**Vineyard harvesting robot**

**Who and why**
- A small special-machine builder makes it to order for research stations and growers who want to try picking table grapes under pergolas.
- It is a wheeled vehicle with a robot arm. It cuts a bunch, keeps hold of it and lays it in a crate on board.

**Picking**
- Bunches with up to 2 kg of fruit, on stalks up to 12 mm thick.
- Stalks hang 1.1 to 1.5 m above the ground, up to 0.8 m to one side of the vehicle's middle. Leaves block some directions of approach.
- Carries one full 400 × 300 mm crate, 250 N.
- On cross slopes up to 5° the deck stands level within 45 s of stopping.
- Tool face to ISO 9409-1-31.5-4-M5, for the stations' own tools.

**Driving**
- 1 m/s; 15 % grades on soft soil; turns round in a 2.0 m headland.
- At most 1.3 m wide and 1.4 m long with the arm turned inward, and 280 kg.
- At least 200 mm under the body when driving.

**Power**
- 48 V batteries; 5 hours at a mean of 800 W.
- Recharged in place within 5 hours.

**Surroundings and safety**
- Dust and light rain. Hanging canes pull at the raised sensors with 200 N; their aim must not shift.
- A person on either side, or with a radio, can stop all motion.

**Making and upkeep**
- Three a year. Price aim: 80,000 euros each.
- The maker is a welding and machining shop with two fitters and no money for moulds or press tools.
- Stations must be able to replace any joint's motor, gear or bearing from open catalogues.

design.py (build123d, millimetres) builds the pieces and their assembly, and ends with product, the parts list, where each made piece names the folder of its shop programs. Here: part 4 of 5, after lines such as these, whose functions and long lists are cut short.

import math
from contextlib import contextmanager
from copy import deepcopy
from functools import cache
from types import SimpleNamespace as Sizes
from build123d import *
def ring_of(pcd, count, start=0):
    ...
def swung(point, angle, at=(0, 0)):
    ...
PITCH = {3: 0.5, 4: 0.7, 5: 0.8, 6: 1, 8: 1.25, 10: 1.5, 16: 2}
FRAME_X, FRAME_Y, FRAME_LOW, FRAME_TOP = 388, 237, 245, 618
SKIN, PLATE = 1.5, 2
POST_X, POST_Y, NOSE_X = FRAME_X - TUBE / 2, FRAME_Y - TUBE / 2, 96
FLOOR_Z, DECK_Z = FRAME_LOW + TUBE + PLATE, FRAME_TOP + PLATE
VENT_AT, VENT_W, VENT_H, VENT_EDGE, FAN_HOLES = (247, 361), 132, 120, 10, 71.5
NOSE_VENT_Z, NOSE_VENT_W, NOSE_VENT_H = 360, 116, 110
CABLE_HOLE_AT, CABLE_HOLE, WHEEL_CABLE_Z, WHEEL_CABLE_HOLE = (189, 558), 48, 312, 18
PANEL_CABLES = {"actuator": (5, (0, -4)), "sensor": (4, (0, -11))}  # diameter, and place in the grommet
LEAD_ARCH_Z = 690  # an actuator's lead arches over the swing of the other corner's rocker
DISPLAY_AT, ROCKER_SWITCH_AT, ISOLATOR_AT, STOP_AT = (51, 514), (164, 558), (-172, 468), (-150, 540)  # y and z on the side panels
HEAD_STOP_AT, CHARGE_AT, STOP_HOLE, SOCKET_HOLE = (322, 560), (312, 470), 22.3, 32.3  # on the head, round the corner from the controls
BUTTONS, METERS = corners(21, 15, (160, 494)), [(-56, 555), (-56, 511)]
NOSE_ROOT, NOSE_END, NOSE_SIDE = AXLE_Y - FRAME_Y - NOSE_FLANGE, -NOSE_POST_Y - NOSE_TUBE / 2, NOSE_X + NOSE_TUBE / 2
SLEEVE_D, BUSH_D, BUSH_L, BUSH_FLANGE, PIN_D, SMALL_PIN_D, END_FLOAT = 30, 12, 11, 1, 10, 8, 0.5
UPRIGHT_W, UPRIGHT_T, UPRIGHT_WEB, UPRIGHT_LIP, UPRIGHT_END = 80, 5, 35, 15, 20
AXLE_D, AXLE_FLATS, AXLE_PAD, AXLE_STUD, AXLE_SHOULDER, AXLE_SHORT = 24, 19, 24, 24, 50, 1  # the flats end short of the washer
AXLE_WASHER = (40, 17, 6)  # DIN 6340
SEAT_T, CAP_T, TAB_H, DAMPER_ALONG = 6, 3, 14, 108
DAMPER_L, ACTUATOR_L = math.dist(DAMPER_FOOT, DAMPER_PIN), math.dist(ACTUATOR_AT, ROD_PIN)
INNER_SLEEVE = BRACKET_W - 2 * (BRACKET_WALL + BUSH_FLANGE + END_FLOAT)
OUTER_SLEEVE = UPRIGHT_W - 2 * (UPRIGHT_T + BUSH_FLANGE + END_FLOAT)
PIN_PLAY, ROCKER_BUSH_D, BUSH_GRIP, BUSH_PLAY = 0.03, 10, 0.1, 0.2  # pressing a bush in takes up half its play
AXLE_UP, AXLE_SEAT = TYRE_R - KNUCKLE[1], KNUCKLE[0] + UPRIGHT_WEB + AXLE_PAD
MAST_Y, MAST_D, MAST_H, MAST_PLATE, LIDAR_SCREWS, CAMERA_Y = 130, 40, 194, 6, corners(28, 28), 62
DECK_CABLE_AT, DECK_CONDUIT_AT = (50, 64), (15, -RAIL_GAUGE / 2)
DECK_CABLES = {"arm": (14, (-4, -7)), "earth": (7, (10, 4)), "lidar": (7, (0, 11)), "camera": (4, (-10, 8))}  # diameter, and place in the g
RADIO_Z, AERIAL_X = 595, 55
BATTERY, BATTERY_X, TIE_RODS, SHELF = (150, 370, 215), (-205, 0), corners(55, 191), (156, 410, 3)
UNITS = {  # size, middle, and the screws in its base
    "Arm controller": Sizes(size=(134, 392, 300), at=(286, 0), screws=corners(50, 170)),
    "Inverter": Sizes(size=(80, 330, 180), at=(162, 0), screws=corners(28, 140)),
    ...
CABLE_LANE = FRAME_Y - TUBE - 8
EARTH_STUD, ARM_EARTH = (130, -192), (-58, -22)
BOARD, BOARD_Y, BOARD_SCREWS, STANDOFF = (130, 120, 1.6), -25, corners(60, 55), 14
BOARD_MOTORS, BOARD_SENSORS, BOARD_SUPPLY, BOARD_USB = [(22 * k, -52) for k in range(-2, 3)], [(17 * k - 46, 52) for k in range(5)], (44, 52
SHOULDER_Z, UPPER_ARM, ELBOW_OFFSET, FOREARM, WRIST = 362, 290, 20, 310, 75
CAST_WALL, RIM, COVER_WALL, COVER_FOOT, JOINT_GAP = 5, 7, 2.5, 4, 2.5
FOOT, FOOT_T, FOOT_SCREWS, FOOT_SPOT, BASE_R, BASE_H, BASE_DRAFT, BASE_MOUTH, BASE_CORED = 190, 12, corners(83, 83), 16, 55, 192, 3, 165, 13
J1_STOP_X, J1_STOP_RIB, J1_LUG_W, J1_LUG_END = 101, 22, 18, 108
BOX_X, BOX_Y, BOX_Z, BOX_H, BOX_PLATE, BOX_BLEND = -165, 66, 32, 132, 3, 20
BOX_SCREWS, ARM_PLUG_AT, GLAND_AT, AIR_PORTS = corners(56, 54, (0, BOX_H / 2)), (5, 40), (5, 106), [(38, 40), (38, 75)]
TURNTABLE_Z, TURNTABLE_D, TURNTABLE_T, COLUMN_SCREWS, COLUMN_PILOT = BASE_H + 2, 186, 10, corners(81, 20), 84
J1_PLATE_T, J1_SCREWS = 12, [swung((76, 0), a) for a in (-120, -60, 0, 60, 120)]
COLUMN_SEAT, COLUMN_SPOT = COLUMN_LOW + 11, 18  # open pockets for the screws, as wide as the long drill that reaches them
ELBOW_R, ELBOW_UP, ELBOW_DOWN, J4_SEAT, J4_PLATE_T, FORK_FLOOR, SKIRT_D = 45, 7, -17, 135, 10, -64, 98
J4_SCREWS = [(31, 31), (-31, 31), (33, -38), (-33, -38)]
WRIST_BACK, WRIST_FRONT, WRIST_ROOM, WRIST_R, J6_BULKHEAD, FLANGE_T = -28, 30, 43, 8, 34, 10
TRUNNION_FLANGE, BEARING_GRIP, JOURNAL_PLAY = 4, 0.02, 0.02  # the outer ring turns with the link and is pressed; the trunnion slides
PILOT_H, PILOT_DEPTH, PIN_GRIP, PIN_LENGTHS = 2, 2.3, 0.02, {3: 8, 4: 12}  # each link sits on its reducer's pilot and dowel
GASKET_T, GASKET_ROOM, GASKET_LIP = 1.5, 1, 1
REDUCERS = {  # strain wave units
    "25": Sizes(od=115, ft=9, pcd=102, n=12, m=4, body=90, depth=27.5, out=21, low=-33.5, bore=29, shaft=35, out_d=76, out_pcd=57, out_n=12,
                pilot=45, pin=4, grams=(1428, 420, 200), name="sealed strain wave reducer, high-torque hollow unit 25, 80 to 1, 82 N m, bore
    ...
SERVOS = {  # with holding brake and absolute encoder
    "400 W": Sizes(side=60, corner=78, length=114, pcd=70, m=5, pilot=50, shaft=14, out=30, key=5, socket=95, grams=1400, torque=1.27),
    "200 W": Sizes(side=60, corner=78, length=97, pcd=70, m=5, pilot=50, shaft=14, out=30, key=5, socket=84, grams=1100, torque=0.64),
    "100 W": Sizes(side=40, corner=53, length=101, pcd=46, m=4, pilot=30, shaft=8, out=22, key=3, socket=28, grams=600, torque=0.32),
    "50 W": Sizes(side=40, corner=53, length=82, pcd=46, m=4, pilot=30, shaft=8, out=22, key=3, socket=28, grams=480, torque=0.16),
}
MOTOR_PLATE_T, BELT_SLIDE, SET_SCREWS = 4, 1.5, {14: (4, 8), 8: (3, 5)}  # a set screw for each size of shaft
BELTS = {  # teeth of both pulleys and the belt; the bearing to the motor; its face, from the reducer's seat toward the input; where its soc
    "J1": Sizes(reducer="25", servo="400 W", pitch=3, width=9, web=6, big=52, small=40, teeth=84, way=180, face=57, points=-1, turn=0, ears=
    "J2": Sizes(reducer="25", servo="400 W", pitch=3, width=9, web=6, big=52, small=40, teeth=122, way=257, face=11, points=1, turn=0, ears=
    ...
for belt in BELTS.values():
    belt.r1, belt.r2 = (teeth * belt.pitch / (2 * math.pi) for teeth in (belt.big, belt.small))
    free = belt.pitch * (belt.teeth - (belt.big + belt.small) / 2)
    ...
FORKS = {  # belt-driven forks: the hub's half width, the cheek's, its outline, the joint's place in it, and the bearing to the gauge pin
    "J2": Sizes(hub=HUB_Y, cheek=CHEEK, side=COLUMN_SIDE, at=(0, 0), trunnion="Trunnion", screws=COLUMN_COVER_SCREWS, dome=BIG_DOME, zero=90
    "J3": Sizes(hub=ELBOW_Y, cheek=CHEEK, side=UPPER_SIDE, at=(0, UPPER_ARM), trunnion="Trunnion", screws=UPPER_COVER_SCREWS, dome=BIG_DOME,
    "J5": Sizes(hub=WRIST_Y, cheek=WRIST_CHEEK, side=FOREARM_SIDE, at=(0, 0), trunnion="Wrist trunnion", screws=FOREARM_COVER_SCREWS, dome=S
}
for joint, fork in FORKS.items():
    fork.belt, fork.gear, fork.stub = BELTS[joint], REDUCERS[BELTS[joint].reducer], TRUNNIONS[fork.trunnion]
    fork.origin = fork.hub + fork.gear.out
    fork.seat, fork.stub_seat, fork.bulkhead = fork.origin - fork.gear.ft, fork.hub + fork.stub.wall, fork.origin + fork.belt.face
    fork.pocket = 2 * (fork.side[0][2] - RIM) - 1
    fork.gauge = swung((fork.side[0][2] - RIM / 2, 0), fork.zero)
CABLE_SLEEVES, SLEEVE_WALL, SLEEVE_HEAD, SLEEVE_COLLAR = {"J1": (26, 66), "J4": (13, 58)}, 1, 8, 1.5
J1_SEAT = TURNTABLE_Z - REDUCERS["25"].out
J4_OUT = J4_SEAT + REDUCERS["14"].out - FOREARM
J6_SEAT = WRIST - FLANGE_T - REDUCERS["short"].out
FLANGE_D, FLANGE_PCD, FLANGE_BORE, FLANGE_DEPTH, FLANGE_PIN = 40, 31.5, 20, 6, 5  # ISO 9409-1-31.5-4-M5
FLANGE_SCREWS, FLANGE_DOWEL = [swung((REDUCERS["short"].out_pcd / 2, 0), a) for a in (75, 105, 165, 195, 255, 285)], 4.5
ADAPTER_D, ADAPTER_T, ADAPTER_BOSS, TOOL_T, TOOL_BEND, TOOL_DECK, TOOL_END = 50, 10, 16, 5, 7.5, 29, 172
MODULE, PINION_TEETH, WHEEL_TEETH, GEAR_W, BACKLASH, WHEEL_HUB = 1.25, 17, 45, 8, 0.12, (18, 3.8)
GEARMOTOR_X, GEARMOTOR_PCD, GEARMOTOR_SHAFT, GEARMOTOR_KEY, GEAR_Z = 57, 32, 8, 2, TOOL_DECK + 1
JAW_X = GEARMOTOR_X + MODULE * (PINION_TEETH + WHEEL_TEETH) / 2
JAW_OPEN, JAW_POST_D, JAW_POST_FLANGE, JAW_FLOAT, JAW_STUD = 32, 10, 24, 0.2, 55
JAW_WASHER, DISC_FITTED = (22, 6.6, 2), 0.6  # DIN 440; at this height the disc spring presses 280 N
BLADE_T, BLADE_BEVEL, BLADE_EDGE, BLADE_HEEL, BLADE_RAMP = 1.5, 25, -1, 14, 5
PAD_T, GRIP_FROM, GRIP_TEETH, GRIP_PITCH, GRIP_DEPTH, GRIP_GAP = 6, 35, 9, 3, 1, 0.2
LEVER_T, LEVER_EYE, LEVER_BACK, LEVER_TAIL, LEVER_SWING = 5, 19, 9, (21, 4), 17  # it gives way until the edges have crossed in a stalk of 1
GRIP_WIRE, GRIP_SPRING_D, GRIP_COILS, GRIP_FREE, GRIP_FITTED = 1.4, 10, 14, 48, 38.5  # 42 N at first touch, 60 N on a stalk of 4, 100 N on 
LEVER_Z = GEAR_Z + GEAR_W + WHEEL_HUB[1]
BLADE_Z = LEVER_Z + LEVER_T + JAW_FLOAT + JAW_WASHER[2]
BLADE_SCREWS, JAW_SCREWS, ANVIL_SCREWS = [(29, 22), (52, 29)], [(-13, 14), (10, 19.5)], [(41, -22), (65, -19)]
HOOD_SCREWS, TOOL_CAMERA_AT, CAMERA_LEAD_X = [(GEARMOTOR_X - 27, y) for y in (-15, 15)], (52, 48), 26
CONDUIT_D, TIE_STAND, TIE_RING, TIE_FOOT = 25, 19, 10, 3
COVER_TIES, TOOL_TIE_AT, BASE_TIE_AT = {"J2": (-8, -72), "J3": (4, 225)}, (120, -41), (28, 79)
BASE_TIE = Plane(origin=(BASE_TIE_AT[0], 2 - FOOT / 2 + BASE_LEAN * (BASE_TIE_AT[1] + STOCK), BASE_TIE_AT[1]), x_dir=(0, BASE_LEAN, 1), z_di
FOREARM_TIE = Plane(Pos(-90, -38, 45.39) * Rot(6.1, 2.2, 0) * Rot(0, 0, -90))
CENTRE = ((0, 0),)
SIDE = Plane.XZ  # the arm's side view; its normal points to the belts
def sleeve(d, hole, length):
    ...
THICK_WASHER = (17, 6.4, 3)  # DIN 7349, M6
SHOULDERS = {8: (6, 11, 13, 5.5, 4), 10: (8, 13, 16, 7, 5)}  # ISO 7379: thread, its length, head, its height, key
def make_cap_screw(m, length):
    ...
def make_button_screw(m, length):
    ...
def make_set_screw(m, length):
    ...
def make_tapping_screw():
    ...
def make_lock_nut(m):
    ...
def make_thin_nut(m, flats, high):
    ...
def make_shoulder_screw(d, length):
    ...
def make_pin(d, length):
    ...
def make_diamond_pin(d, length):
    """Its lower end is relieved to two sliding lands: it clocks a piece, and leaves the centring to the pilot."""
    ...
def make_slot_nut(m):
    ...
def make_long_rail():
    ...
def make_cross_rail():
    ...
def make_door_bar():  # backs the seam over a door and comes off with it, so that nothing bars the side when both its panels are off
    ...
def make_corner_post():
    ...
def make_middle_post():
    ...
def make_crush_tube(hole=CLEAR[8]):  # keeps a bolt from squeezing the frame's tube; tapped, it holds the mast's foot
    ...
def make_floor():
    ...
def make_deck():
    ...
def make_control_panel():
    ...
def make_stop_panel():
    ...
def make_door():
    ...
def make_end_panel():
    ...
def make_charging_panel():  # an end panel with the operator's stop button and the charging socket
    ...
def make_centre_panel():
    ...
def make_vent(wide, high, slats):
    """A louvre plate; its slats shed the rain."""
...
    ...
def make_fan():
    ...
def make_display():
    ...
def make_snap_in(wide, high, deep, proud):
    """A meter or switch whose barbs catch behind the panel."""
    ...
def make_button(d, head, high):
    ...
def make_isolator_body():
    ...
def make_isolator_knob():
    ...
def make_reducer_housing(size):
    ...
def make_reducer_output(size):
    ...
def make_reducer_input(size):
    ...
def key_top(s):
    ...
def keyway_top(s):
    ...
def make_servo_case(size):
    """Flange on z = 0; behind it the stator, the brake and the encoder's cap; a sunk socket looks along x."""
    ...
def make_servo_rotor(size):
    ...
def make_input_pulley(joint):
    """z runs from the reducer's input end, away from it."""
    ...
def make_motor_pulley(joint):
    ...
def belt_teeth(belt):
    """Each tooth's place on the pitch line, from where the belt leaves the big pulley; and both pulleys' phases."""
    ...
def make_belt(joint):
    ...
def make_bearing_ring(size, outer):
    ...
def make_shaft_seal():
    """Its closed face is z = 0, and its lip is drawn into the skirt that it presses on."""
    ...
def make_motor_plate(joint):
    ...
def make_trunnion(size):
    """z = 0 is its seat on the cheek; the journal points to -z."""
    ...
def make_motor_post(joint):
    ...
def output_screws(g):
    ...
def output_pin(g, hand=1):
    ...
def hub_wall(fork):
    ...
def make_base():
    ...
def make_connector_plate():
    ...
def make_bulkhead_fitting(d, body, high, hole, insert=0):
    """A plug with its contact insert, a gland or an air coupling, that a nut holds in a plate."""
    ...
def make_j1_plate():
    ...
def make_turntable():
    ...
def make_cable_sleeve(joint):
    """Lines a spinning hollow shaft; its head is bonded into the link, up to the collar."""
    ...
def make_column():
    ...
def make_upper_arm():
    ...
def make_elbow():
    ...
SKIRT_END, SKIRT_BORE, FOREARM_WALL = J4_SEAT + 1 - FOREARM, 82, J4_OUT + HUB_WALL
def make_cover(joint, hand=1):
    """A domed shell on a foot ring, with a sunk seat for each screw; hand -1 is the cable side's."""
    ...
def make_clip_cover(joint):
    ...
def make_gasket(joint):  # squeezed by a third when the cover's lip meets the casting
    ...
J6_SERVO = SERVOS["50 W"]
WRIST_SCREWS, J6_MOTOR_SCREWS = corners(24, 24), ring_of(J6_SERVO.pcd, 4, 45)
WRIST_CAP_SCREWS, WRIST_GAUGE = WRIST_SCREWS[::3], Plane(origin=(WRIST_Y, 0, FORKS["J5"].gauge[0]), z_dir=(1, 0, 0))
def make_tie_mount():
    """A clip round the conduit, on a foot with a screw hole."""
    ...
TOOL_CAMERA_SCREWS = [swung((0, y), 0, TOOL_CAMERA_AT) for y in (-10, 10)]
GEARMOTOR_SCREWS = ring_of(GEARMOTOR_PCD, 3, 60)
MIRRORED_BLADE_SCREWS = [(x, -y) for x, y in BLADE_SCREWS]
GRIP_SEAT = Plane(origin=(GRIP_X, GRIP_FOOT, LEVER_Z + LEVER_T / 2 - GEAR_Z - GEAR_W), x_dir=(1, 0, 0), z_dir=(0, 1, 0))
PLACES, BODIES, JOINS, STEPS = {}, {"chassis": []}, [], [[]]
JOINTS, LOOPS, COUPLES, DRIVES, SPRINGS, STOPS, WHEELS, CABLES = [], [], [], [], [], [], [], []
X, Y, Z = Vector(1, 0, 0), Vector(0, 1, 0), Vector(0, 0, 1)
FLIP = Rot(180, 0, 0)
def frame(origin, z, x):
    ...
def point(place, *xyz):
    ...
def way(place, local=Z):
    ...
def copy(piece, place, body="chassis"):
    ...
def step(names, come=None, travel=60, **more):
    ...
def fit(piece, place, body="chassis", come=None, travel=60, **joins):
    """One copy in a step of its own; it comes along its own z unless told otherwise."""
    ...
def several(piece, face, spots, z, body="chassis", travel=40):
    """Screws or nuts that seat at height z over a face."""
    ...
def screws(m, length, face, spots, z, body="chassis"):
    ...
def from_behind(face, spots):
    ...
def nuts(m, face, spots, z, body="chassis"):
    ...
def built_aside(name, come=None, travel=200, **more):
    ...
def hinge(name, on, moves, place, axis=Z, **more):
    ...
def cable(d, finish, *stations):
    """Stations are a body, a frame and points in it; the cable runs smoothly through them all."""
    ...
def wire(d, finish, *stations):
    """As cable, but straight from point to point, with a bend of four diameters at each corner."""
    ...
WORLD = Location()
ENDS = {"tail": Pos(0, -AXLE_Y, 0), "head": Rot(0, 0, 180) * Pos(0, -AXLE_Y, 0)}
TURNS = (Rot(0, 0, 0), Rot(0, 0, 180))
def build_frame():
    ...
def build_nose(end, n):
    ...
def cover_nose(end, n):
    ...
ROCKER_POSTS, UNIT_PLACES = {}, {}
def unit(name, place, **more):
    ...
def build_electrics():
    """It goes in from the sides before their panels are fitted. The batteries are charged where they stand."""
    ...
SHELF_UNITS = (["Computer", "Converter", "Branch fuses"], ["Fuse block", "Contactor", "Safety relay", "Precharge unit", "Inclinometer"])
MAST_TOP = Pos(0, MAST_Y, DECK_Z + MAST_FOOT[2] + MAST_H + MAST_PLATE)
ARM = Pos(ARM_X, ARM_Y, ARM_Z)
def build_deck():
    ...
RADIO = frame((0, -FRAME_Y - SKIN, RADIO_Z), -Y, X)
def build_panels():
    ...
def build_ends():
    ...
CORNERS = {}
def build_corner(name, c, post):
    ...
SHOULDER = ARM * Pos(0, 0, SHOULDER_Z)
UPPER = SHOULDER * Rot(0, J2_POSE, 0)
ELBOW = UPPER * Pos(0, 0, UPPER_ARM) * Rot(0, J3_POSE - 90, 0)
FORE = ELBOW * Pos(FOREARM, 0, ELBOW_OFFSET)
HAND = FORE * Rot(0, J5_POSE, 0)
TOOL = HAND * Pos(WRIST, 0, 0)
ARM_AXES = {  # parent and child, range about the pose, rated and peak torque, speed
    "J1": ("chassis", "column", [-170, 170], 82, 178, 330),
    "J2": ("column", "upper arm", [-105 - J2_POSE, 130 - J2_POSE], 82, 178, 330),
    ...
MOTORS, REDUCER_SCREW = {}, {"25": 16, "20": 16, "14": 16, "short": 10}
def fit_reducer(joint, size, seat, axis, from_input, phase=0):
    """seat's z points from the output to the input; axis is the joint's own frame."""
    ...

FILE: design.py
def pin_output(g, face, body, link, hand=1):
    """A diamond dowel, pressed through the link, that slides into the reducer's output; face is the output's, and looks at the link."""
    fit(f"Dowel {g.pin}x{PIN_LENGTHS[g.pin]}", face * Pos(*output_pin(g, hand)[0], -g.pin - 1), body, travel=PIN_LENGTHS[g.pin] + 8, press=[link])


def drive(joint, motor):
    rated, peak, speed = ARM_AXES[joint][3:]
    DRIVES.append({"joint": joint, "by": motor, "rated": rated, "peak": peak, "speed": speed, "brake": True})


def belt_phase(joint):
    return BELTS[joint].way + belt_teeth(BELTS[joint])[1]


def fit_belt_drive(joint, seat, axis):
    belt, parent = BELTS[joint], ARM_AXES[joint][0]
    g, s = REDUCERS[belt.reducer], SERVOS[belt.servo]
    kind = "J1" if joint == "J2" else joint
    hub = seat * Pos(0, 0, -g.low) * Rot(0, 0, belt_phase(joint))
    big = fit(f"{kind} input pulley", hub, joint + " input", travel=30)
    head = "Button" if joint == "J3" else "Cap"  # J3's heads turn close under the cover
    several(f"{head} screw M3x{belt.web + 4}", hub, ring_of(g.in_pcd, 3), belt.web, joint + " input", belt.web + 11)
    at = seat * Pos(*belt.motor)
    face = at * Pos(0, 0, belt.face) * (Rot(0, 0, 0) if belt.points > 0 else FLIP)
    spun = at * Rot(0, 0, belt.way + belt_teeth(belt)[2])
    flip = Rot(0, 0, 0) if belt.points > 0 else FLIP
    plate_top = belt.face + MOTOR_PLATE_T * (belt.points > 0)
    if belt.points < 0:
        several(f"{joint} motor post", seat, belt.screws, J1_PLATE_T if joint == "J1" else J4_PLATE_T, parent)
    with built_aside(joint + " motor", way(seat), s.length + 40):
        motor = [copy(f"Servo {belt.servo} case", face * Rot(0, 0, belt.turn), parent), copy(f"Servo {belt.servo} rotor", spun * Pos(0, 0, belt.face) * flip, joint + " motor")]
        step(motor)
        fit(f"{'J2' if joint == 'J3' else joint} motor plate", at * Pos(0, 0, plate_top - MOTOR_PLATE_T), parent, way(face))
        screws(s.m, 12 if s.m == 5 else 10, face, ring_of(s.pcd, 4, 45), MOTOR_PLATE_T, parent)
        small = fit(f"{kind} motor pulley", spun * Pos(0, 0, belt.level), joint + " motor", way(face), 30)
        m, length = SET_SCREWS[s.shaft]
        fit(f"Set screw M{m}x{length}", spun * frame((key_top(s) + length, 0, belt.level), X, Y), joint + " motor", travel=length + 8)
    screws(s.m, {"J1": 55, "J4": 45}.get(joint, 12 if s.m == 5 else 10), seat, belt.screws, plate_top, parent)
    band = copy(f"{joint} belt", seat * Pos(0, 0, belt.level) * Rot(0, 0, belt.way), parent)
    step([band], in_place="wound")  # slipped over both pulleys with the motor slid inward, then tensioned by the slots
    JOINTS.append({"name": joint + " motor", "type": "hinge", "on": parent, "moves": joint + " motor", "at": point(at, 0, 0, belt.level), "axis": way(axis)})
    COUPLES.append({"follows": joint + " motor", "drive": joint + " input", "between": [big, small], "belt": band})
    drive(joint, motor)
    MOTORS[joint] = (parent, face * Rot(0, 0, belt.turn), s)


def fit_fork(joint, parent_frame, child_frame, link):
    """The child link is already between the cheeks: reducer from one side; from the other the bearing, pressed by its outer ring, and the trunnion; then the belt drive and covers."""
    fork, (parent, child, *_) = FORKS[joint], ARM_AXES[joint]
    g, t = fork.gear, fork.stub
    side = parent_frame * SIDE.location
    centre = side * Pos(*fork.at)
    seat, axis = centre * Pos(0, 0, fork.origin), centre * FLIP
    parts = fit_reducer(joint, fork.belt.reducer, seat, axis, True, belt_phase(joint))
    inner = child_frame * SIDE.location
    PLACES[parts[1].rpartition("-")[0]][-1] = inner * Pos(0, 0, fork.origin) * FLIP
    pin_output(g, inner * Pos(0, 0, fork.hub) * FLIP, child, link)
    screws(g.out_m, 14 if g.out_m == 4 else 8, *from_behind(inner, output_screws(g)), -hub_wall(fork), child)
    rings = [copy(f"{fork.trunnion} bearing {ring}", axis * Pos(0, 0, fork.hub - t.width), body) for ring, body in (("inner", parent), ("outer", child))]
    step(rings, way(axis), 70)
    JOINS.append([rings[1], link, "press"])
    fit(fork.trunnion, axis * Pos(0, 0, fork.stub_seat), parent, travel=70)
    screws(t.screw, 12 if t.screw == 4 else 8, axis, ring_of(t.pcd, 4, 45), fork.stub_seat + TRUNNION_FLANGE, parent)
    fit_belt_drive(joint, seat, axis)
    name = parent.capitalize()
    fit(f"{name} gasket", side * Pos(0, 0, fork.cheek), parent)
    if joint in COVER_TIES:
        crown = side * Pos(*COVER_TIES[joint], fork.cheek + fork.dome[-1][0])
        with built_aside(joint + " cover", way(side), 60):
            fit(f"{name} belt cover", side * Pos(0, 0, fork.cheek), parent)
            tie(parent, crown, parent, 12)
            nuts(4, crown, CENTRE, -COVER_WALL, parent)
    else:
        fit(f"{name} belt cover", side * Pos(0, 0, fork.cheek), parent)
    screws(3, 10, side, fork.screws, fork.cheek + COVER_FOOT, parent)
    fit(f"{name} gasket", side * Pos(0, 0, -fork.cheek - GASKET_T), parent, way(axis))
    fit(f"{name} cable cover", side * Pos(0, 0, -fork.cheek), parent, way(axis))
    screws(3, 10, *from_behind(side, fork.screws), fork.cheek + COVER_FOOT, parent)


PLUGS = ARM * frame((BOX_X - BOX_PLATE, 0, BOX_Z), -X, -Y)
TIES = {}


def tie(name, place, body, screw=8):
    fit("Conduit tie", place, body)
    screws(4, screw, place, CENTRE, TIE_FOOT, body)
    TIES[name] = (body, place, (0, TIE_RING, TIE_STAND))


def build_arm():
    base = fit("Base", ARM, travel=40)
    screws(8, 25, ARM, FOOT_SCREWS, FOOT_T)
    seat = ARM * Pos(0, 0, J1_SEAT) * FLIP
    with built_aside("first drive", path=[[0, 0, 33], [22, 0, 0], [0, 0, 200]]):
        fit("J1 plate", seat * FLIP)
        fit_reducer("J1", "25", seat, ARM, False, belt_phase("J1"))
        earth = ARM * frame((*ARM_EARTH, J1_SEAT - J1_PLATE_T), -Z, -X)
        unit("Ring lug", earth, travel=14)
        screws(5, 12, earth, CENTRE, LUG_SEAT)
        fit_belt_drive("J1", seat, ARM)
    screws(6, 20, ARM, J1_SCREWS, J1_SEAT)
    fit("J1 seal", ARM * Pos(0, 0, BASE_H), travel=40, press=[base])
    screws(8, 12, ARM, [(J1_STOP_X, 0)], BASE_H)
    with built_aside("connectors", -X):
        fit("Connector plate", PLUGS * Pos(0, 0, -BOX_PLATE))
        for piece, nut, spots in (("Arm plug", "Panel nut M32", [ARM_PLUG_AT]), ("Cable gland", "Gland nut", [GLAND_AT]), ("Air coupling", "Panel nut M10", AIR_PORTS)):
            several(piece, PLUGS, spots, 0)
            several(nut, *from_behind(PLUGS, spots), BOX_PLATE)
    screws(4, 10, PLUGS, BOX_SCREWS, 0)
    table = ARM * Pos(0, 0, TURNTABLE_Z)
    turntable = fit("Turntable", table, "column")
    pin_output(REDUCERS["25"], table, "column", turntable)
    screws(4, 14, table, output_screws(REDUCERS["25"]), TURNTABLE_T - 1.5, "column")
    fit("J1 cable sleeve", table * Pos(0, 0, TURNTABLE_T + 3 - SLEEVE_HEAD), "column", travel=80, glue=[turntable])
    fit("Column", SHOULDER, "column", travel=20)
    screws(6, 20, SHOULDER, COLUMN_SCREWS, COLUMN_SEAT, "column")

    fit_fork("J2", SHOULDER, UPPER, fit("Upper arm", UPPER, "upper arm", travel=140))
    fit_fork("J3", UPPER, ELBOW, fit("Elbow", ELBOW, "elbow", Z, 150))

    axis = ELBOW * frame((J4_SEAT, 0, ELBOW_OFFSET), X, Y)
    seat = ELBOW * frame((J4_SEAT, 0, ELBOW_OFFSET), -X, -Y)
    with built_aside("fourth drive", way(axis), 170):
        fit("J4 plate", axis, "elbow")
        fit_reducer("J4", "14", seat, axis, False, belt_phase("J4"))
        fit_belt_drive("J4", seat, axis)
    screws(4, 16, axis, J4_SCREWS, -4.5, "elbow")
    forearm = fit("Forearm", FORE, "forearm", way(axis), 40)
    along = FORE * Plane.YZ.location
    pin_output(REDUCERS["14"], along * Pos(0, 0, J4_OUT), "forearm", forearm, -1)
    screws(3, 12, along, output_screws(REDUCERS["14"]), FOREARM_WALL, "forearm")
    fit("J4 cable sleeve", along * Pos(0, 0, J4_OUT), "forearm", travel=70, glue=[forearm])
    fit("Forearm plug", along * Pos(0, 0, FORK_FLOOR), "forearm", travel=12)

    back = HAND * Plane.YZ.location * Pos(0, 0, WRIST_BACK) * FLIP
    with built_aside("wrist", way(axis), 120):
        wrist = fit("Wrist", HAND, "wrist")
        fit("Wrist cap", back, "wrist", travel=20)
        screws(3, 8, back, [(-y, z) for y, z in WRIST_CAP_SCREWS], 3, "wrist")
    fit_fork("J5", FORE, HAND, wrist)
    tie("forearm", FORE * FOREARM_TIE.location, "forearm")
    axis = HAND * Plane.YZ.location
    face = axis * Pos(0, 0, WRIST_FRONT - 2)
    with built_aside("last motor", way(axis), 110):
        fit("Wrist head", axis, "wrist")
        motor = [copy("Servo 50 W case", face, "wrist"), copy("Servo 50 W rotor", face * Rot(0, 0, 180), "J6 input")]
        step(motor, way(axis, -Z), 40)
        screws(J6_SERVO.m, 12, axis, J6_MOTOR_SCREWS, J6_BULKHEAD, "wrist")
    screws(3, 25, axis, WRIST_SCREWS, J6_SEAT - 3.5, "wrist")
    fit_reducer("J6", "short", axis * Pos(0, 0, J6_SEAT) * FLIP, axis, False)
    drive("J6", motor)
    MOTORS["J6"] = ("wrist", face, J6_SERVO)
    flange = axis * Pos(0, 0, WRIST)
    with built_aside("tool flange", way(flange), 30):
        plate = fit("Tool flange", flange, "flange")
        fit("Dowel 3x8", flange * Pos(*output_pin(REDUCERS["short"])[0], -FLANGE_T - 4), "flange", way(flange, -Z), 12, press=[plate])
    screws(3, 10, flange, FLANGE_SCREWS, -3.5, "flange")
    tie("base", ARM * BASE_TIE.location, "chassis")


JAW = TOOL * Pos(JAW_X, 0, 0)
TOOL_CAMERA = TOOL * Pos(*TOOL_CAMERA_AT, TOOL_DECK - TOOL_T) * FLIP  # it hangs under the bracket, and looks at the stalk from below the fingers


def build_tool():
    flange, deck = TOOL * Plane.YZ.location, TOOL * Pos(0, 0, TOOL_DECK)
    with built_aside("adapter", way(flange), 20):
        adapter = fit("Tool adapter", flange, "flange")
        fit("Dowel", flange * Pos(FLANGE_PCD / 2, 0, -6), "flange", way(flange, -Z), press=[adapter])
    fit("Tool bracket", TOOL, "flange", way(flange))
    screws(5, 20, flange, ring_of(FLANGE_PCD, 4, 45), ADAPTER_T + TOOL_T, "flange")
    face = deck * Pos(GEARMOTOR_X, 0, -TOOL_T)
    motor = [copy("Jaw motor case", face, "flange"), copy("Jaw motor shaft", face, "jaw pinion")]
    step(motor, way(face, -Z))
    screws(3, 10, face, GEARMOTOR_SCREWS, TOOL_T, "flange")
    pinion = fit("Pinion", TOOL * Pos(GEARMOTOR_X, 0, GEAR_Z), "jaw pinion", glue=motor[1:])  # keyed, with retaining compound
    level = lambda z: JAW * Pos(0, 0, z)
    fit("Fixed finger", level(TOOL_DECK), "flange")
    screws(5, 12, *from_behind(level(TOOL_DECK), ANVIL_SCREWS), TOOL_T, "flange")
    fit("Jaw post", level(TOOL_DECK), "flange")
    fit("Jaw stud", level(TOOL_DECK + 36.5), "flange")
    fit("Thick washer M6", level(TOOL_DECK - TOOL_T) * FLIP, "flange")
    nuts(6, JAW, CENTRE, TOOL_DECK - TOOL_T - THICK_WASHER[2], "flange")
    cut, finger_at = BLADE_Z + BLADE_T, level(GEAR_Z + GEAR_W) * Rot(0, 0, LEVER_SWING)
    seat = finger_at * GRIP_SEAT.location
    with built_aside("jaw", way(JAW)):
        wheel = fit("Jaw wheel", level(GEAR_Z), "jaw")
        finger = fit("Moving finger", finger_at, "jaw")
        screws(5, 20, JAW, JAW_SCREWS, cut, "jaw")
        spring = fit("Grip spring", seat, "jaw", way(seat, -Z), 30)
        lever = fit("Grip lever", level(LEVER_Z), "grip", way(seat, -Z), 30)
    fit("Pad", level(BLADE_Z - PAD_T), "flange")
    fit("Jaw washer", level(BLADE_Z - JAW_WASHER[2]), "flange")
    fit("Blade", level(cut) * FLIP, "flange", way(JAW))
    screws(3, 16, JAW, MIRRORED_BLADE_SCREWS, cut, "flange")
    fit("Blade", level(cut), "jaw")
    screws(3, 8, JAW, BLADE_SCREWS, cut + BLADE_T, "jaw")
    top = cut + BLADE_T + JAW_WASHER[2]  # the nut sets the disc spring, which keeps the blades rubbing
    fit("Jaw washer", level(top - JAW_WASHER[2]), "flange")
    fit("Disc spring", level(top), "flange")
    several("Lock nut M6", JAW, CENTRE, top + DISC_FITTED, "flange", 20)
    fit("Hood", deck, "flange")
    screws(3, 8, deck, HOOD_SCREWS, 4, "flange")
    fit("Tool camera", TOOL_CAMERA, "flange")
    screws(3, 10, deck, TOOL_CAMERA_SCREWS, 0, "flange")
    tie("tool", TOOL * frame((*TOOL_TIE_AT, TOOL_DECK - TOOL_T), -Z, Y), "flange")
    hinge("jaw", "flange", "jaw", JAW * Pos(0, 0, GEAR_Z), range=[0, JAW_OPEN])
    hinge("jaw pinion", "flange", "jaw pinion", face)
    hinge("grip", "jaw", "grip", level(LEVER_Z), range=[0, LEVER_SWING])
    STOPS.extend({"joint": "grip", "at": at, "between": [lever, finger]} for at in (0, LEVER_SWING))
    SPRINGS.append({"copy": spring, "from": ["grip", point(seat, 0, 0, 0)], "to": ["jaw", point(seat, 0, 0, GRIP_FITTED)]})
    COUPLES.append({"follows": "jaw pinion", "drive": "jaw", "ratio": -WHEEL_TEETH / PINION_TEETH, "between": [pinion, wheel]})
    DRIVES.append({"joint": "jaw", "by": motor, "rated": 13, "peak": 16, "speed": 34})

def build():
    build_frame()
    for end, n in ENDS.items():
        build_nose(end, n)
    build_deck()
    build_electrics()
    build_panels()
    build_ends()
    for end, n in ENDS.items():
        for x, turn in zip((1, -1), TURNS):
            build_corner(f"{end} {'right' if point(n * turn, 1, 0, 0)[0] > 0 else 'left'}", n * turn, ROCKER_POSTS[end, x])
        cover_nose(end, n)
    build_arm()
    build_tool()
    run_cables()


RED, DARK, GREY, YELLOW, SERVO, EARTH = "red rubber", "black rubber", "grey rubber", "yellow rubber", "#e8641b rubber", "#9ccc2e rubber"


def fixed(*points, place=WORLD):
    return ("chassis", place, *points)


def terminal(name, across, rise, k=0):
    """A clamp of a unit's terminal strip, and the point above it where its cable turns."""
    wide, long, high = UNITS[name].size
    x, y, z = point(UNIT_PLACES[name][k], 0.3 * wide * across, 10 - long / 2, high)
    return (x, y, z), (x, y, rise)


def on_board(spot, rise):
    x, y, z = point(UNIT_PLACES["Lift board"][0], *spot, BOARD[2])
    return (x, y, z), (x, y, rise)


def lug_mouth(k):
    """The end of a ring lug's barrel, and a point in line with it."""
    return [point(UNIT_PLACES["Ring lug"][k] * LUG_BARREL.location, 0, 0, z) for z in (10, 30)]


def link(d, finish, start, end, *between):
    wire(d, finish, fixed(*start, *between, *end[::-1]))


def run_power():
    (x0, x1), y, z = BATTERY_X, BATTERY[1] / 2 + 14, FLOOR_Z + BATTERY[2] - 85
    isolator = (-FRAME_X - SKIN + 50, *ISOLATOR_AT)
    for finish, up in ((RED, 5), (DARK, -5)):
        wire(8, finish, fixed((x0 + 24, y, z + up), (x1 - 24, y, z + up)))
    wire(8, RED, fixed((x0 - 24, y, z + 5), (-305, y, z + 5), (-305, isolator[1] + 8, z + 5), (-305, isolator[1] + 8, isolator[2]), (isolator[0], isolator[1] + 8, isolator[2])))
    link(8, RED, [(isolator[0], isolator[1] - 8, isolator[2])], terminal("Fuse block", -1, 572), (-296, isolator[1] - 8, isolator[2]), (-296, isolator[1] - 8, 572), (-296, 120, 572))
    link(8, DARK, [(x1 + 24, y, z - 5)], terminal("Fuse block", 1, 572), (102, y, z - 5), (102, 120, z + 20), (102, 120, 572))
    for k, across in enumerate((0.6, -0.6)):
        link(8, RED, terminal("Fuse block", across, 590), terminal("Contactor", -0.6, 590, k))
        link(3, GREY, terminal("Safety relay", across, 580), terminal("Contactor", 0, 580, k))
        link(4, RED, terminal("Precharge unit", across, 574), terminal("Contactor", 0.3, 574, k))
    link(3, GREY, terminal("Safety relay", 0, 586), terminal("Precharge unit", 0, 586))
    x, z = -CHARGE_AT[0], CHARGE_AT[1]
    link(8, DARK, [(x, FRAME_Y + SKIN - 12, z)], terminal("Fuse block", -0.3, 576), (x, 165, z), (x, 165, 576), (-70, 165, 576))
    link(8, RED, terminal("Contactor", 0.6, 590, 1), terminal("Fuse block", -0.4, 590))
    link(8, RED, terminal("Contactor", 0.6, 592), terminal("Inverter", -0.9, 560), (48, -30, 592), (76, -60, 576), (125, -85, 576), (140, -120, 576))
    link(8, DARK, terminal("Fuse block", 0.8, 566), terminal("Inverter", -0.5, 556), (90, 100, 566), (150, 20, 556))
    floor_lug, (top, over) = lug_mouth(0), terminal("Inverter", 1, 490)
    link(5, EARTH, [floor_lug[0], (top[0], EARTH_STUD[1], floor_lug[0][2] + top[0] - floor_lug[0][0])], (top, over), (top[0], EARTH_STUD[1], over[2]))
    link(7, DARK, terminal("Inverter", 0.5, 602), terminal("Arm controller", -1, 602))
    link(5, DARK, terminal("Fuse block", -0.8, 580), terminal("Converter", 0.4, 580), (-60, 85, 580), (-122, 85, 580), (-122, -170, 580))
    for k, (end, n) in enumerate(ENDS.items()):
        out = Vector(way(n, -Y))
        for j, side in enumerate((-1, 1)):
            x, y, z = terminal("Wheel driver", 0, 0, 2 * k + j)[0]
            start = terminal("Fuse block", 0.2 * (2 * k + j - 1), 600 - 9 * j)
            link(7, DARK, start, terminal("Wheel driver", 0, 430, 2 * k + j), *[(8 * j - 16, -100, start[1][2])] * (out.Y < 0), (x, out.Y * 165, start[1][2]), (x, out.Y * POST_Y, 560), (x, out.Y * POST_Y, 430))
        first, second = (terminal("Wheel driver", across, 400, 2 * k + j) for j, across in enumerate((1, -1)))
        link(4, GREY, terminal("Computer", 0.8 + 0.2 * k, 570 + 5 * k), terminal("Wheel driver", 0.5, 415, 2 * k), (-140 + 6 * k, 65, 570 + 5 * k), (-140 + 6 * k, out.Y * CABLE_LANE, 570), (0, out.Y * CABLE_LANE, 570), (0, out.Y * (POST_Y + 4), 540), (0, out.Y * (POST_Y + 4), 415))
        link(4, GREY, first, second)
        link(3, YELLOW, terminal("Safety relay", 0.15 - 0.3 * k, 606), terminal("Wheel driver", -0.5, 423, 2 * k), (8, out.Y * 165, 606), (8, out.Y * POST_Y, 552), (8, out.Y * POST_Y, 423))


def run_controls():
    inside = -FRAME_X - SKIN
    link(6, DARK, terminal("Converter", -0.4, 575), terminal("Branch fuses", 1, 575))
    link(4, DARK, terminal("Branch fuses", 0.6, 592), terminal("Computer", -0.8, 592))
    link(6, DARK, terminal("Branch fuses", 0.2, 565), terminal("Safety relay", -1, 590), (-130, -140, 565), (-120, -72, 576), (-70, -72, 580))
    link(6, DARK, terminal("Safety relay", -0.3, 592), on_board(BOARD_SUPPLY, 560), (-40, -30, 592), (-75, -30, 578), (-125, -30, 578))
    x, y, z = on_board(BOARD_USB, 0)[0]
    link(4, GREY, terminal("Computer", -1, 575), [(x + 1, y, z + 2), (x - 16, y, z + 2), (x - 16, y, 575)])
    link(5, GREY, terminal("Computer", 0.6, 600), terminal("Arm controller", -0.6, 608), (-150, 40, 600), (-125, 40, 580), (125, 40, 580), (160, 20, 608))
    link(4, GREY, terminal("Safety relay", 1, 582), terminal("Arm controller", -0.3, 596), (125, -72, 582), (160, -100, 596))
    link(4, YELLOW, [(FRAME_X - 22, STOP_AT[0] - 10, STOP_AT[1])], terminal("Safety relay", 0.3, 580), (FRAME_X - 22, -CABLE_LANE - 2, STOP_AT[1]), (10, -CABLE_LANE - 2, STOP_AT[1]), (10, -130, 580))
    link(4, GREY, [(inside + 24, *DISPLAY_AT)], terminal("Inverter", 0, 520), (-325, *DISPLAY_AT), (-325, -CABLE_LANE - 2, DISPLAY_AT[1] + 6), (162, -CABLE_LANE - 2, 520))
    x, y, z = -HEAD_STOP_AT[0], FRAME_Y + SKIN - 28, HEAD_STOP_AT[1]
    link(4, YELLOW, [(x, y, z)], terminal("Safety relay", -0.8, 582), (x, y - 28, z), (-288, 150, 582), (-288, -100, 582), (-70, -100, 582))
    link(3, YELLOW, [(6 - CHARGE_AT[0], FRAME_Y + SKIN - 12, CHARGE_AT[1] + 4)], [(x + 5, y, z - 4)], (6 - CHARGE_AT[0], y - 24, CHARGE_AT[1] + 4), (x + 5, y - 24, z - 4))
    for k, (y, z) in enumerate(BUTTONS):
        lane, end = -335 + 4 * k, terminal("Computer", -0.1 - 0.15 * k, 584) if k else terminal("Safety relay", -0.45, 584)
        link(3, GREY, [(inside + 28, y, z)], end, (lane, y, z), (lane, y, 584), (lane, end[1][1], 584))
    ends = [terminal("Branch fuses", -0.6, 590), terminal("Branch fuses", -0.8, 590), terminal("Converter", -1, 600)]
    for k, ((y, z), end) in enumerate(zip([*METERS, ROCKER_SWITCH_AT], ends)):
        link(3, DARK, [(inside + 22, y, z)], end, (-345, y, z), (-318 + 4 * k, y, end[1][2]), (-318 + 4 * k, *end[1][1:]))
    for k, place in enumerate(UNIT_PLACES["Fan"]):
        x, y, z = point(place, 0, 0, 12)
        link(3, DARK, [(x, y, z + 40)], terminal("Branch fuses", -0.1 - 0.2 * k, 566), (x, y, 545), (x, math.copysign(CABLE_LANE, y), 566))
    link(5, GREY, [point(RADIO, 0, -35, 0)], terminal("Computer", 0.4, 604), (0, -195, RADIO_Z - 35), (-150, -195, RADIO_Z - 35), (-160, -150, 604))
    link(3, DARK, [point(RADIO, 5, -35, 0)], terminal("Safety relay", 0.8, 586), (5, -190, RADIO_Z - 35), (26, -140, 586))
    link(4, GREY, terminal("Inclinometer", 0, 572), terminal("Computer", 0.7, 572), (-128, -120, 572), (-128, 30, 572))


def run_suspensions():
    for k, (name, s) in enumerate(CORNERS.items()):
        x, y, _ = point(s.at, 100, 0, 0)
        sx, sy, lane = math.copysign(1, x), math.copysign(1, y), 548 + 6 * k
        driver = min(range(4), key=lambda j: math.dist(point(UNIT_PLACES["Wheel driver"][j], 0, 0, 0)[:2], (x, y)))
        clamp = terminal("Wheel driver", 0.9 * sx * -sy, 420, driver)
        wire(8, DARK, fixed(*clamp, (sx * 70, y + sy * 10, 420), (sx * 68, y, 365), (sx * 68, y, WHEEL_CABLE_Z + 12)), fixed((NOSE_X - 8, 0, WHEEL_CABLE_Z), (NOSE_SIDE + 30, 0, WHEEL_CABLE_Z), place=s.at),
             (f"{name} lower wishbone", s.lower, (DAMPER_ALONG + 12, -4, 66)), (f"{name} upright", s.knuckle, (-24, 0, AXLE_UP), (UPRIGHT_WEB - AXLE_STUD, 0, AXLE_UP)))
        body_x = point(s.ram, 0, 0, 0)[0]
        link(3, GREY, on_board(BOARD_MOTORS[k], 545), on_board(BOARD_SENSORS[k], 545))
        for piece, root, side, spot, dz in (("actuator", (s.ram, (-40, 0, 15), (-40, 0, -22)), math.copysign(1, body_x), BOARD_MOTORS[k], 2.5),
                                            ("sensor", (s.gauge, (8, 0, DAMPER_L - 34), (44, 0, DAMPER_L - 34)), sx, BOARD_SENSORS[k], -2.5)):
            d, (_, rise) = PANEL_CABLES[piece]
            body, gx, gz = f"{name} {piece}", side * CABLE_HOLE_AT[0], CABLE_HOLE_AT[1] + rise
            start = point(root[0], *root[2])
            arch = [(start[0] + side * 4, start[1], LEAD_ARCH_Z), (start[0] + side * 18, sy * 340, LEAD_ARCH_Z)]
            outside = [*(arch if piece == "actuator" else [(start[0] + side * 6, sy * 340, 520)]), (gx + side * 10, sy * 312, gz + 2 * dz)]
            end = on_board(spot, lane + 18 + dz)
            wire(d, DARK, (body, *root), fixed(*outside, (gx, sy * 275, gz), (gx, sy * (CABLE_LANE + 3), gz), *[(x, sy * (CABLE_LANE + 1), lane + 12 + dz) for x in (130, -130)] * (side > 0), (end[0][0], sy * 160, end[1][2]), *end[::-1]))


def run_deck():
    def down(name, top, bottom):
        x, y = swung(DECK_CABLES[name][1], 0, DECK_CABLE_AT)
        return (x, y, top), (x, y, bottom)

    y, size = DECK_CABLE_AT[1], {name: d for name, (d, _) in DECK_CABLES.items()}
    plug, gland = (point(PLUGS, *spot, high) for spot, high in ((ARM_PLUG_AT, 42), (GLAND_AT, 22)))
    wire(size["arm"], GREY, fixed(plug, (15, plug[1], plug[2]), (8, 20, plug[2] - 5), *down("arm", 700, 566), (170, y - 7, 566), (200, -60, 600), (300, -110, 596), (302, -180, 577)))
    wire(size["earth"], "white rubber", fixed(*lug_mouth(1), point(PLUGS, *GLAND_AT, -34), gland, (40, gland[1], gland[2]), (-10, 30, 770), *down("earth", 690, 580), (170, y + 20, 580), (205, 60, 606), (326, 40, 606), *terminal("Arm controller", 1, 606)[::-1]))
    wire(size["lidar"], DARK, fixed((0, -58, 24), (0, -100, 24), place=MAST_TOP), fixed((60, 30, 780), *down("lidar", 690, 578), (-130, y + 11, 578), (-160, 90, 596), *terminal("Computer", 0.2, 596)[::-1]))
    wire(size["camera"], DARK, fixed((30, CAMERA_Y - 16, -21), (30, 0, -21), (45, -40, -90), place=MAST_TOP), fixed(*down("camera", 680, 584), (-130, y + 4, 584), (-160, 70, 606), *terminal("Computer", 0.05, 606)[::-1]))
    a, b = AIR_PORTS  # this tool needs no air: a loop of hose closes the arm's two ports, and their lines inside it are left out
    cable(6, "#2f8fe0 plastic", fixed((*a, 14), (*a, 30), (a[0] + 16, a[1] - 22, 70), (a[0] + 30, a[1] + 18, 105), (a[0] + 16, b[1] + 22, 70), (*b, 30), (*b, 14), place=PLUGS))
    x, y = DECK_CONDUIT_AT
    cable(CONDUIT_D, "#9aa0a8 plastic", fixed((x, y, DECK_Z - 25), (x, y, DECK_Z), (x, y, DECK_Z + 20), (x - 14, y - 28, 694), (x + 14, -146, 700), (160, -174, 722), (250, -175, 747)), TIES["base"], fixed((345, -182, 740), (390, -212, 722), (445, -228, 716), (505, -230, 728), (547, -220, 779), (536, -205, 828)),
          ("column", WORLD, (487, -195, 850), (400, -187, 866), (325, -190, 896)), TIES["column"], ("column", WORLD, (292, -190, 1020)), ("upper arm", WORLD, (325, -190, 1120), (312, -190, 1210)), TIES["upper arm"],
          ("upper arm", WORLD, (308, -190, 1335)), ("elbow", WORLD, (350, -176, 1396), (437, -130, 1420)), TIES["forearm"], ("forearm", WORLD, (572, -114, 1408), (612, -146, 1388), (636, -158, 1326)), ("flange", WORLD, (686, -140, 1255), (738, -118, 1240), (764, -106, 1302)), TIES["tool"])
    link(5, DARK, [(x - 4, y, DECK_Z - 25)], on_board(BOARD_MOTORS[4], 560), (x - 4, y, 578), (-130, -90, 578))
    link(4, GREY, [(x + 4, y + 3, DECK_Z - 25)], on_board(BOARD_SENSORS[4], 566), (x + 4, y + 3, 574), (-20, -20, 574), (-135, -20, 574))
    link(4, GREY, [(x + 4, y - 3, DECK_Z - 25)], terminal("Computer", 0.9, 572), (x + 4, y - 3, 580), (-30, 25, 580), (-135, 25, 580))
    _, tool_tie, end = TIES["tool"]
    mouth = point(TOOL.inverse() * tool_tie, *end)
    wire(5, DARK, ("flange", TOOL, mouth, (mouth[0] - 30, mouth[1], mouth[2]), (GEARMOTOR_X + 12, -34, -60), (GEARMOTOR_X, -34, -85), (GEARMOTOR_X, -13, -85)))
    wire(4, GREY, ("flange", TOOL, mouth, (CAMERA_LEAD_X, -34, 12)), ("flange", TOOL_CAMERA, (CAMERA_LEAD_X - TOOL_CAMERA_AT[0], -40, 12), (0, -40, 12), (0, -20, 12)))


def run_arm():
    """One sleeved bundle of single cores to each motor's socket; they share a way through the hollow reducers and trunnions, where they twist."""
    level = BOX_Z + ARM_PLUG_AT[1]
    plug = (BOX_X - BOX_PLATE + 12, -ARM_PLUG_AT[0], level)
    start = (plug, (-128, plug[1], level), (-100, -46, level), (-15, -46, level))
    base = [fixed(*start, (0, 0, level + 15), (0, 0, level + 70), place=ARM), ("column", SHOULDER, (0, 0, -165), (0, 0, -148), (23, 10, -132))]
    shoulder = [("column", SHOULDER, (23, 72, -118), (0, 76, -60), (0, 76, 0), (0, 45, 0)), ("upper arm", UPPER, (0, 24, 0), (0, 0, 0), (0, 8, 95))]
    elbow = [("upper arm", UPPER, (0, 14, 104), (2, 42, 126), (2, 78, 150), (0, 80, UPPER_ARM), (0, 52, UPPER_ARM + 6)), ("elbow", ELBOW, (0, 34, 10), (0, 20, 22))]
    fore = [("elbow", ELBOW, (40, 0, ELBOW_OFFSET), (100, 0, ELBOW_OFFSET)), ("forearm", FORE, (FOREARM_WALL, 0, 0), (-130, 0, 0), (-130, 30, 0))]
    for joint, d, (dx, dy, dz), trunk, lead in (
            ("J1", 6, (0, 0, -8), [fixed(*start, place=ARM)], 45),
            ("J2", 6, (3, 6, 0), base, 23),
            ("J3", 5, (-5, 5, 2), base + shoulder, 12),
            ("J4", 4.2, (4, -5, 3), base + shoulder + elbow + [("elbow", ELBOW, (26, 0, 34))], 28),
            ("J5", 4.2, (1.6, 1.6, 1.6), base + shoulder + elbow + fore + [("forearm", FORE, (-132, 28, 27), (-132, -14, 27))], 16),
            ("J6", 4.2, (-1.6, -1.6, -1.6), base + shoulder + elbow + fore + [("forearm", FORE, (-130, 55, 0), (0, 56, 0))], 16)):
        body, face, s = MOTORS[joint]
        wire(d, SERVO, *[(link_body, place * Pos(dx, dy, dz), *points) for link_body, place, *points in trunk], (body, face, (s.side / 2 + lead, 0, -s.socket), (s.side / 2 - 2, 0, -s.socket)))


def run_cables():
    run_power()
    run_controls()
    run_suspensions()
    run_deck()
    run_arm()


def made(name, material, finish):
    return {"folder": name.lower().replace(" ", "_"), "material": material, "finish": finish}


def sold(name, material, finish, grams, threads=None):
    return {"bought": name, "material": material, "finish": finish, "grams": grams, **({"threads": threads} if threads else {})}


def threaded(d, spots, z0, z1, male=False, pitch=None):
    return [{"male": male, "d": d, "pitch": pitch or PITCH[d], "from": [x, y, z0], "to": [x, y, z1]} for x, y in spots]


def shoulder_part(d, length):
    m, thread = SHOULDERS[d][:2]
    return sold(f"shoulder screw ISO 7379, {d} x {length}, M{m}", "alloy steel", "blackened steel", round(d * d * (length + 25) * 0.006), threaded(m, CENTRE, -length, -length - thread, True))


def reducer_part(size, k):
    g = REDUCERS[size]
    threads = (None, threaded(g.out_m, ring_of(g.out_pcd, g.out_n, 180 / g.out_n), g.out, g.out - 1.5 * g.out_m - 1), threaded(3, ring_of(g.in_pcd, 3), g.low, g.low + 4.5))
    return sold(g.name, "alloy steel", "steel", g.grams[k], threads[k])


def servo_part(size, case):
    s = SERVOS[size]
    name = f"AC servo motor {size}, {s.torque} N m, 6500 rpm, tapped flange {s.side}, with 24 V holding brake, two-wire absolute encoder and one socket"
    return sold(name, "aluminium", "black paint", 0.8 * s.grams, threaded(s.m, ring_of(s.pcd, 4, 45), 0, -9)) if case else sold(name, "steel", "steel", 0.2 * s.grams)


def belt_part(joint):
    b = BELTS[joint]
    return sold(f"endless timing belt, {b.pitch} mm round tooth, {b.width} wide, {b.teeth} teeth", "rubber", "black rubber", round(b.teeth * b.pitch * b.width * 0.0022, 1))


def pulley_part(joint, big):
    b = BELTS[joint]
    teeth, r = (b.big, b.r1) if big else (b.small, b.r2)
    s = SERVOS[b.servo]
    m = SET_SCREWS[s.shaft][0]
    threads = None if big else [{"male": False, "d": m, "pitch": PITCH[m], "from": [keyway_top(s), 0, 0], "to": [r - b.pitch / 2, 0, 0]}]
    return sold(f"timing pulley, {b.pitch} mm round tooth, {teeth} teeth, {'flange-mounted' if big else 'with keyway and tapped hole'}", "aluminium", "aluminium", round(r * r * b.width * 0.006), threads)


def copies(piece, shape):
    return [place * shape for place in PLACES[piece]]


if __name__ == "__main__":
    build()
    assembly = Compound(children=[
        *copies("Long rail", make_long_rail()),  # Long rail
        *copies("Cross rail", make_cross_rail()),  # Cross rail
        *copies("Floor", make_floor()),  # Floor
        *copies("Corner post", make_corner_post()),  # Corner post
        *copies("Middle post", make_middle_post()),  # Middle post
        *copies("Crush tube", make_crush_tube()),  # Crush tube
        *copies("Mast bush", make_crush_tube(8)),  # Mast bush
        *copies("Nose flange", make_nose_flange()),  # Nose flange
        *copies("Nose rail", make_nose_rail()),  # Nose rail
        *copies("Nose bar", make_nose_bar()),  # Nose bar
        *copies("Nose floor", make_nose_floor()),  # Nose floor
        *copies("Nose post", make_nose_post()),  # Nose post
        *copies("Nose side", make_nose_side()),  # Nose side
        *copies("Nose filler", make_nose_filler()),  # Nose filler
        *copies("Pivot bracket", make_pivot_bracket()),  # Pivot bracket
        *copies("Rocker post", make_rocker_post()),  # Rocker post
        *copies("Tower plate", make_tower_plate()),  # Tower plate
        *copies("Cap screw M8x50", make_cap_screw(8, 50)),  # Cap screw M8x50
        *copies("Lock nut M8", make_lock_nut(8)),  # Lock nut M8
        *copies("Wheel driver", make_unit("Wheel driver", 4, 4)),  # Wheel driver
        *copies("Nose grommet", make_grommet(WHEEL_CABLE_HOLE, SKIN, [(8, (0, 0))])),  # Nose grommet
        *copies("Cap screw M4x10", make_cap_screw(4, 10)),  # Cap screw M4x10
        *copies("Deck", make_deck()),  # Deck
        *copies("Deck grommet", make_grommet(CABLE_HOLE, PLATE, DECK_CABLES.values())),  # Deck grommet
        *copies("Conduit grommet", make_grommet(CABLE_HOLE, PLATE, [(CONDUIT_D, (0, 0))])),  # Conduit grommet
        *copies("Mast foot", make_mast_foot()),  # Mast foot
        *copies("Mast tube", make_mast_tube()),  # Mast tube
        *copies("Mast head", make_mast_head()),  # Mast head
        *copies("Lidar body", make_lidar_body()),  # Lidar body
        *copies("Lidar window", make_lidar_window()),  # Lidar window
        *copies("Cap screw M4x12", make_cap_screw(4, 12)),  # Cap screw M4x12
        *copies("Stereo camera", make_stereo_camera()),  # Stereo camera
        *copies("Tapping screw", make_tapping_screw()),  # Tapping screw
        *copies("Deck rail", make_deck_rail()),  # Deck rail
        *copies("Slot nut M5", make_slot_nut(5)),  # Slot nut M5
        *copies("Slot nut M8", make_slot_nut(8)),  # Slot nut M8
        *copies("Cap screw M8x70", make_cap_screw(8, 70)),  # Cap screw M8x70
        *copies("Crate rail", make_crate_rail()),  # Crate rail
        *copies("Cap screw M5x45", make_cap_screw(5, 45)),  # Cap screw M5x45
        *copies("Rail cap", make_rail_cap()),  # Rail cap
        *copies("Arm plate", make_arm_plate()),  # Arm plate
        *copies("Cap screw M8x25", make_cap_screw(8, 25)),  # Cap screw M8x25
        *copies("Dowel 6x16", make_pin(6, 16)),  # Dowel 6x16
        *copies("Cap screw M5x12", make_cap_screw(5, 12)),  # Cap screw M5x12
        *copies("Ring lug", make_ring_lug()),  # Ring lug
        *copies("Lock nut M5", make_lock_nut(5)),  # Lock nut M5
        *copies("Inverter", make_unit("Inverter", 6, 6)),  # Inverter
        *copies("Cap screw M6x12", make_cap_screw(6, 12)),  # Cap screw M6x12
        *copies("Arm controller", make_unit("Arm controller", 6, 8)),  # Arm controller
        *copies("Battery", make_battery()),  # Battery
        *copies("Power shelf", make_shelf(SHELF_UNITS[1])),  # Power shelf
        *copies("Fuse block", make_unit("Fuse block", 4, 0)),  # Fuse block
        *copies("Contactor", make_unit("Contactor", 4, 0)),  # Contactor
        *copies("Safety relay", make_unit("Safety relay", 4, 0)),  # Safety relay
        *copies("Precharge unit", make_unit("Precharge unit", 4, 0)),  # Precharge unit
        *copies("Inclinometer", make_unit("Inclinometer", 4, 0)),  # Inclinometer
        *copies("Tie rod", make_threaded_rod(240)),  # Tie rod
        *copies("Lock nut M6", make_lock_nut(6)),  # Lock nut M6
        *copies("Computer shelf", make_shelf(SHELF_UNITS[0])),  # Computer shelf
        *copies("Computer", make_unit("Computer", 4, 10)),  # Computer
        *copies("Converter", make_unit("Converter", 4, 8)),  # Converter
        *copies("Branch fuses", make_unit("Branch fuses", 4, 0)),  # Branch fuses
        *copies("Standoff", make_thin_nut(3, 5.5, STANDOFF)),  # Standoff
        *copies("Cap screw M3x8", make_cap_screw(3, 8)),  # Cap screw M3x8
        *copies("Lift board", make_lift_board()),  # Lift board
        *copies("Door bar", make_door_bar()),  # Door bar
        *copies("Door", make_door()),  # Door
        *copies("Control panel", make_control_panel()),  # Control panel
        *copies("Display", make_display()),  # Display
        *copies("Cap screw M3x6", make_cap_screw(3, 6)),  # Cap screw M3x6
        *copies("Button", make_button(16, 19, 5)),  # Button
        *copies("Panel nut M16", make_thin_nut(16, 19, 4)),  # Panel nut M16
        *copies("Meter", make_snap_in(45, 26, 22, 0.6)),  # Meter
        *copies("Red switch", make_snap_in(27, 22, 22, 6)),  # Red switch
        *copies("Isolator", make_isolator_body()),  # Isolator
        *copies("Isolator knob", make_isolator_knob()),  # Isolator knob
        *copies("Stop panel", make_stop_panel()),  # Stop panel
        *copies("Stop button", make_button(22, 40, 30)),  # Stop button
        *copies("Panel nut M22", make_thin_nut(22, 27, 5)),  # Panel nut M22
        *copies("End panel", make_end_panel()),  # End panel
        *copies("Charging panel", make_charging_panel()),  # Charging panel
        *copies("Charging socket", make_bulkhead_fitting(32, 40, 20, 24, 26)),  # Charging socket
        *copies("Panel grommet", make_grommet(CABLE_HOLE, SKIN, PANEL_CABLES.values())),  # Panel grommet
        *copies("Fan", make_fan()),  # Fan
        *copies("Side vent", make_vent(VENT_W, VENT_H, 9)),  # Side vent
        *copies("Cap screw M4x16", make_cap_screw(4, 16)),  # Cap screw M4x16
        *copies("Lock nut M4", make_lock_nut(4)),  # Lock nut M4
        *copies("Centre panel", make_centre_panel()),  # Centre panel
        *copies("Radio", make_radio()),  # Radio
        *copies("Cap screw M4x8", make_cap_screw(4, 8)),  # Cap screw M4x8
        *copies("Loop aerial", make_loop_aerial()),  # Loop aerial
        *copies("Outer sleeve", make_pivot_sleeve(OUTER_SLEEVE)),  # Outer sleeve
        *copies("Wishbone leg", make_wishbone_leg()),  # Wishbone leg
        *copies("Wishbone brace", make_wishbone_brace()),  # Wishbone brace
        *copies("Inner sleeve", make_pivot_sleeve(INNER_SLEEVE)),  # Inner sleeve
        *copies("Seat plate", make_seat_plate()),  # Seat plate
        *copies("Damper tab", make_damper_tab()),  # Damper tab
        *copies("Pivot bush", make_flanged_bush(PIN_D, BUSH_D, BUSH_L, 18)),  # Pivot bush
        *copies("Shoulder screw 10x50", make_shoulder_screw(10, 50)),  # Shoulder screw 10x50
        *copies("Hoop", make_hoop()),  # Hoop
        *copies("Damper body", make_damper_body()),  # Damper body
        *copies("Damper rod", make_damper_rod()),  # Damper rod
        *copies("Damper buffer", make_damper_buffer()),  # Damper buffer
        *copies("Coil spring", make_coil_spring()),  # Coil spring
        *copies("Spring collar", make_spring_collar()),  # Spring collar
        *copies("Rocker bush", make_flanged_bush(SMALL_PIN_D, ROCKER_BUSH_D, BUSH_L - 2, 15)),  # Rocker bush
        *copies("Rocker plate", make_rocker_plate()),  # Rocker plate
        *copies("Rocker spacer", make_rocker_spacer()),  # Rocker spacer
        *copies("Cap screw M6x40", make_cap_screw(6, 40)),  # Cap screw M6x40
        *copies("Shoulder screw 8x30", make_shoulder_screw(8, 30)),  # Shoulder screw 8x30
        *copies("Shoulder screw 8x80", make_shoulder_screw(8, 80)),  # Shoulder screw 8x80
        *copies("Sensor spacer", make_sensor_spacer()),  # Sensor spacer
        *copies("Sensor body", make_sensor_body()),  # Sensor body
        *copies("Sensor rod", make_sensor_rod()),  # Sensor rod
        *copies("Actuator body", make_actuator_body()),  # Actuator body
        *copies("Actuator rod", make_actuator_rod()),  # Actuator rod
        *copies("Upright", make_upright()),  # Upright
        *copies("Upright cap", make_upright_cap()),  # Upright cap
        *copies("Axle pad", make_axle_pad()),  # Axle pad
        *copies("Hub motor stator", make_hub_stator()),  # Hub motor stator
        *copies("Hub motor shell", make_hub_shell()),  # Hub motor shell
        *copies("Axle washer", sleeve(*AXLE_WASHER)),  # Axle washer
        *copies("Axle nut", make_lock_nut(16)),  # Axle nut
        *copies("Set screw M8x25", make_set_screw(8, 25)),  # Set screw M8x25
        *copies("Shoulder screw 10x80", make_shoulder_screw(10, 80)),  # Shoulder screw 10x80
        *copies("Tyre", make_tyre()),  # Tyre
        *copies("Rim", make_rim()),  # Rim
        *copies("Lock nut M10", make_lock_nut(10)),  # Lock nut M10
        *copies("Nose cover", make_nose_cover()),  # Nose cover
        *copies("Nose vent", make_vent(NOSE_VENT_W, NOSE_VENT_H, 7)),  # Nose vent
        *copies("Base", make_base()),  # Base
        *copies("J1 plate", make_j1_plate()),  # J1 plate
        *copies("Reducer 25 housing", make_reducer_housing("25")),  # Reducer 25 housing
        *copies("Reducer 25 output", make_reducer_output("25")),  # Reducer 25 output
        *copies("Reducer 25 input", make_reducer_input("25")),  # Reducer 25 input
        *copies("J1 input pulley", make_input_pulley("J1")),  # J1 input pulley
        *copies("Cap screw M3x10", make_cap_screw(3, 10)),  # Cap screw M3x10
        *copies("J1 motor post", make_motor_post("J1")),  # J1 motor post
        *copies("Servo 400 W case", make_servo_case("400 W")),  # Servo 400 W case
        *copies("Servo 400 W rotor", make_servo_rotor("400 W")),  # Servo 400 W rotor
        *copies("J1 motor plate", make_motor_plate("J1")),  # J1 motor plate
        *copies("J1 motor pulley", make_motor_pulley("J1")),  # J1 motor pulley
        *copies("Set screw M4x8", make_set_screw(4, 8)),  # Set screw M4x8
        *copies("Cap screw M5x55", make_cap_screw(5, 55)),  # Cap screw M5x55
        *copies("J1 belt", make_belt("J1")),  # J1 belt
        *copies("Cap screw M6x20", make_cap_screw(6, 20)),  # Cap screw M6x20
        *copies("J1 seal", make_shaft_seal()),  # J1 seal
        *copies("Cap screw M8x12", make_cap_screw(8, 12)),  # Cap screw M8x12
        *copies("Connector plate", make_connector_plate()),  # Connector plate
        *copies("Arm plug", make_bulkhead_fitting(32, 40, 42, 20, 53)),  # Arm plug
        *copies("Panel nut M32", make_thin_nut(32, 36, 5)),  # Panel nut M32
        *copies("Cable gland", make_bulkhead_fitting(16, 20, 22, 8)),  # Cable gland
        *copies("Gland nut", make_thin_nut(16, 22, 5)),  # Gland nut
        *copies("Air coupling", make_bulkhead_fitting(10, 14, 20, 6)),  # Air coupling
        *copies("Panel nut M10", make_thin_nut(10, 14, 3)),  # Panel nut M10
        *copies("Turntable", make_turntable()),  # Turntable
        *copies("Dowel 4x12", make_diamond_pin(4, 12)),  # Dowel 4x12
        *copies("Cap screw M4x14", make_cap_screw(4, 14)),  # Cap screw M4x14
        *copies("J1 cable sleeve", make_cable_sleeve("J1")),  # J1 cable sleeve
        *copies("Column", make_column()),  # Column
        *copies("Upper arm", make_upper_arm()),  # Upper arm
        *copies("Trunnion", make_trunnion("Trunnion")),  # Trunnion
        *copies("Trunnion bearing inner", make_bearing_ring("Trunnion", False)),  # Trunnion bearing inner

        *copies("Trunnion bearing outer", make_bearing_ring("Trunnion", True)),  # Trunnion bearing outer
        *copies("J2 motor plate", make_motor_plate("J2")),  # J2 motor plate
        *copies("J2 belt", make_belt("J2")),  # J2 belt
        *copies("Column gasket", make_gasket("J2")),  # Column gasket
        *copies("Column belt cover", make_clip_cover("J2")),  # Column belt cover
        *copies("Column cable cover", make_cover("J2", -1)),  # Column cable cover
        *copies("Conduit tie", make_tie_mount()),  # Conduit tie
        *copies("Elbow", make_elbow()),  # Elbow
        *copies("Reducer 20 housing", make_reducer_housing("20")),  # Reducer 20 housing
        *copies("Reducer 20 output", make_reducer_output("20")),  # Reducer 20 output
        *copies("Reducer 20 input", make_reducer_input("20")),  # Reducer 20 input
        *copies("Cap screw M3x16", make_cap_screw(3, 16)),  # Cap screw M3x16
        *copies("J3 input pulley", make_input_pulley("J3")),  # J3 input pulley
        *copies("Button screw M3x10", make_button_screw(3, 10)),  # Button screw M3x10
        *copies("Servo 200 W case", make_servo_case("200 W")),  # Servo 200 W case
        *copies("Servo 200 W rotor", make_servo_rotor("200 W")),  # Servo 200 W rotor
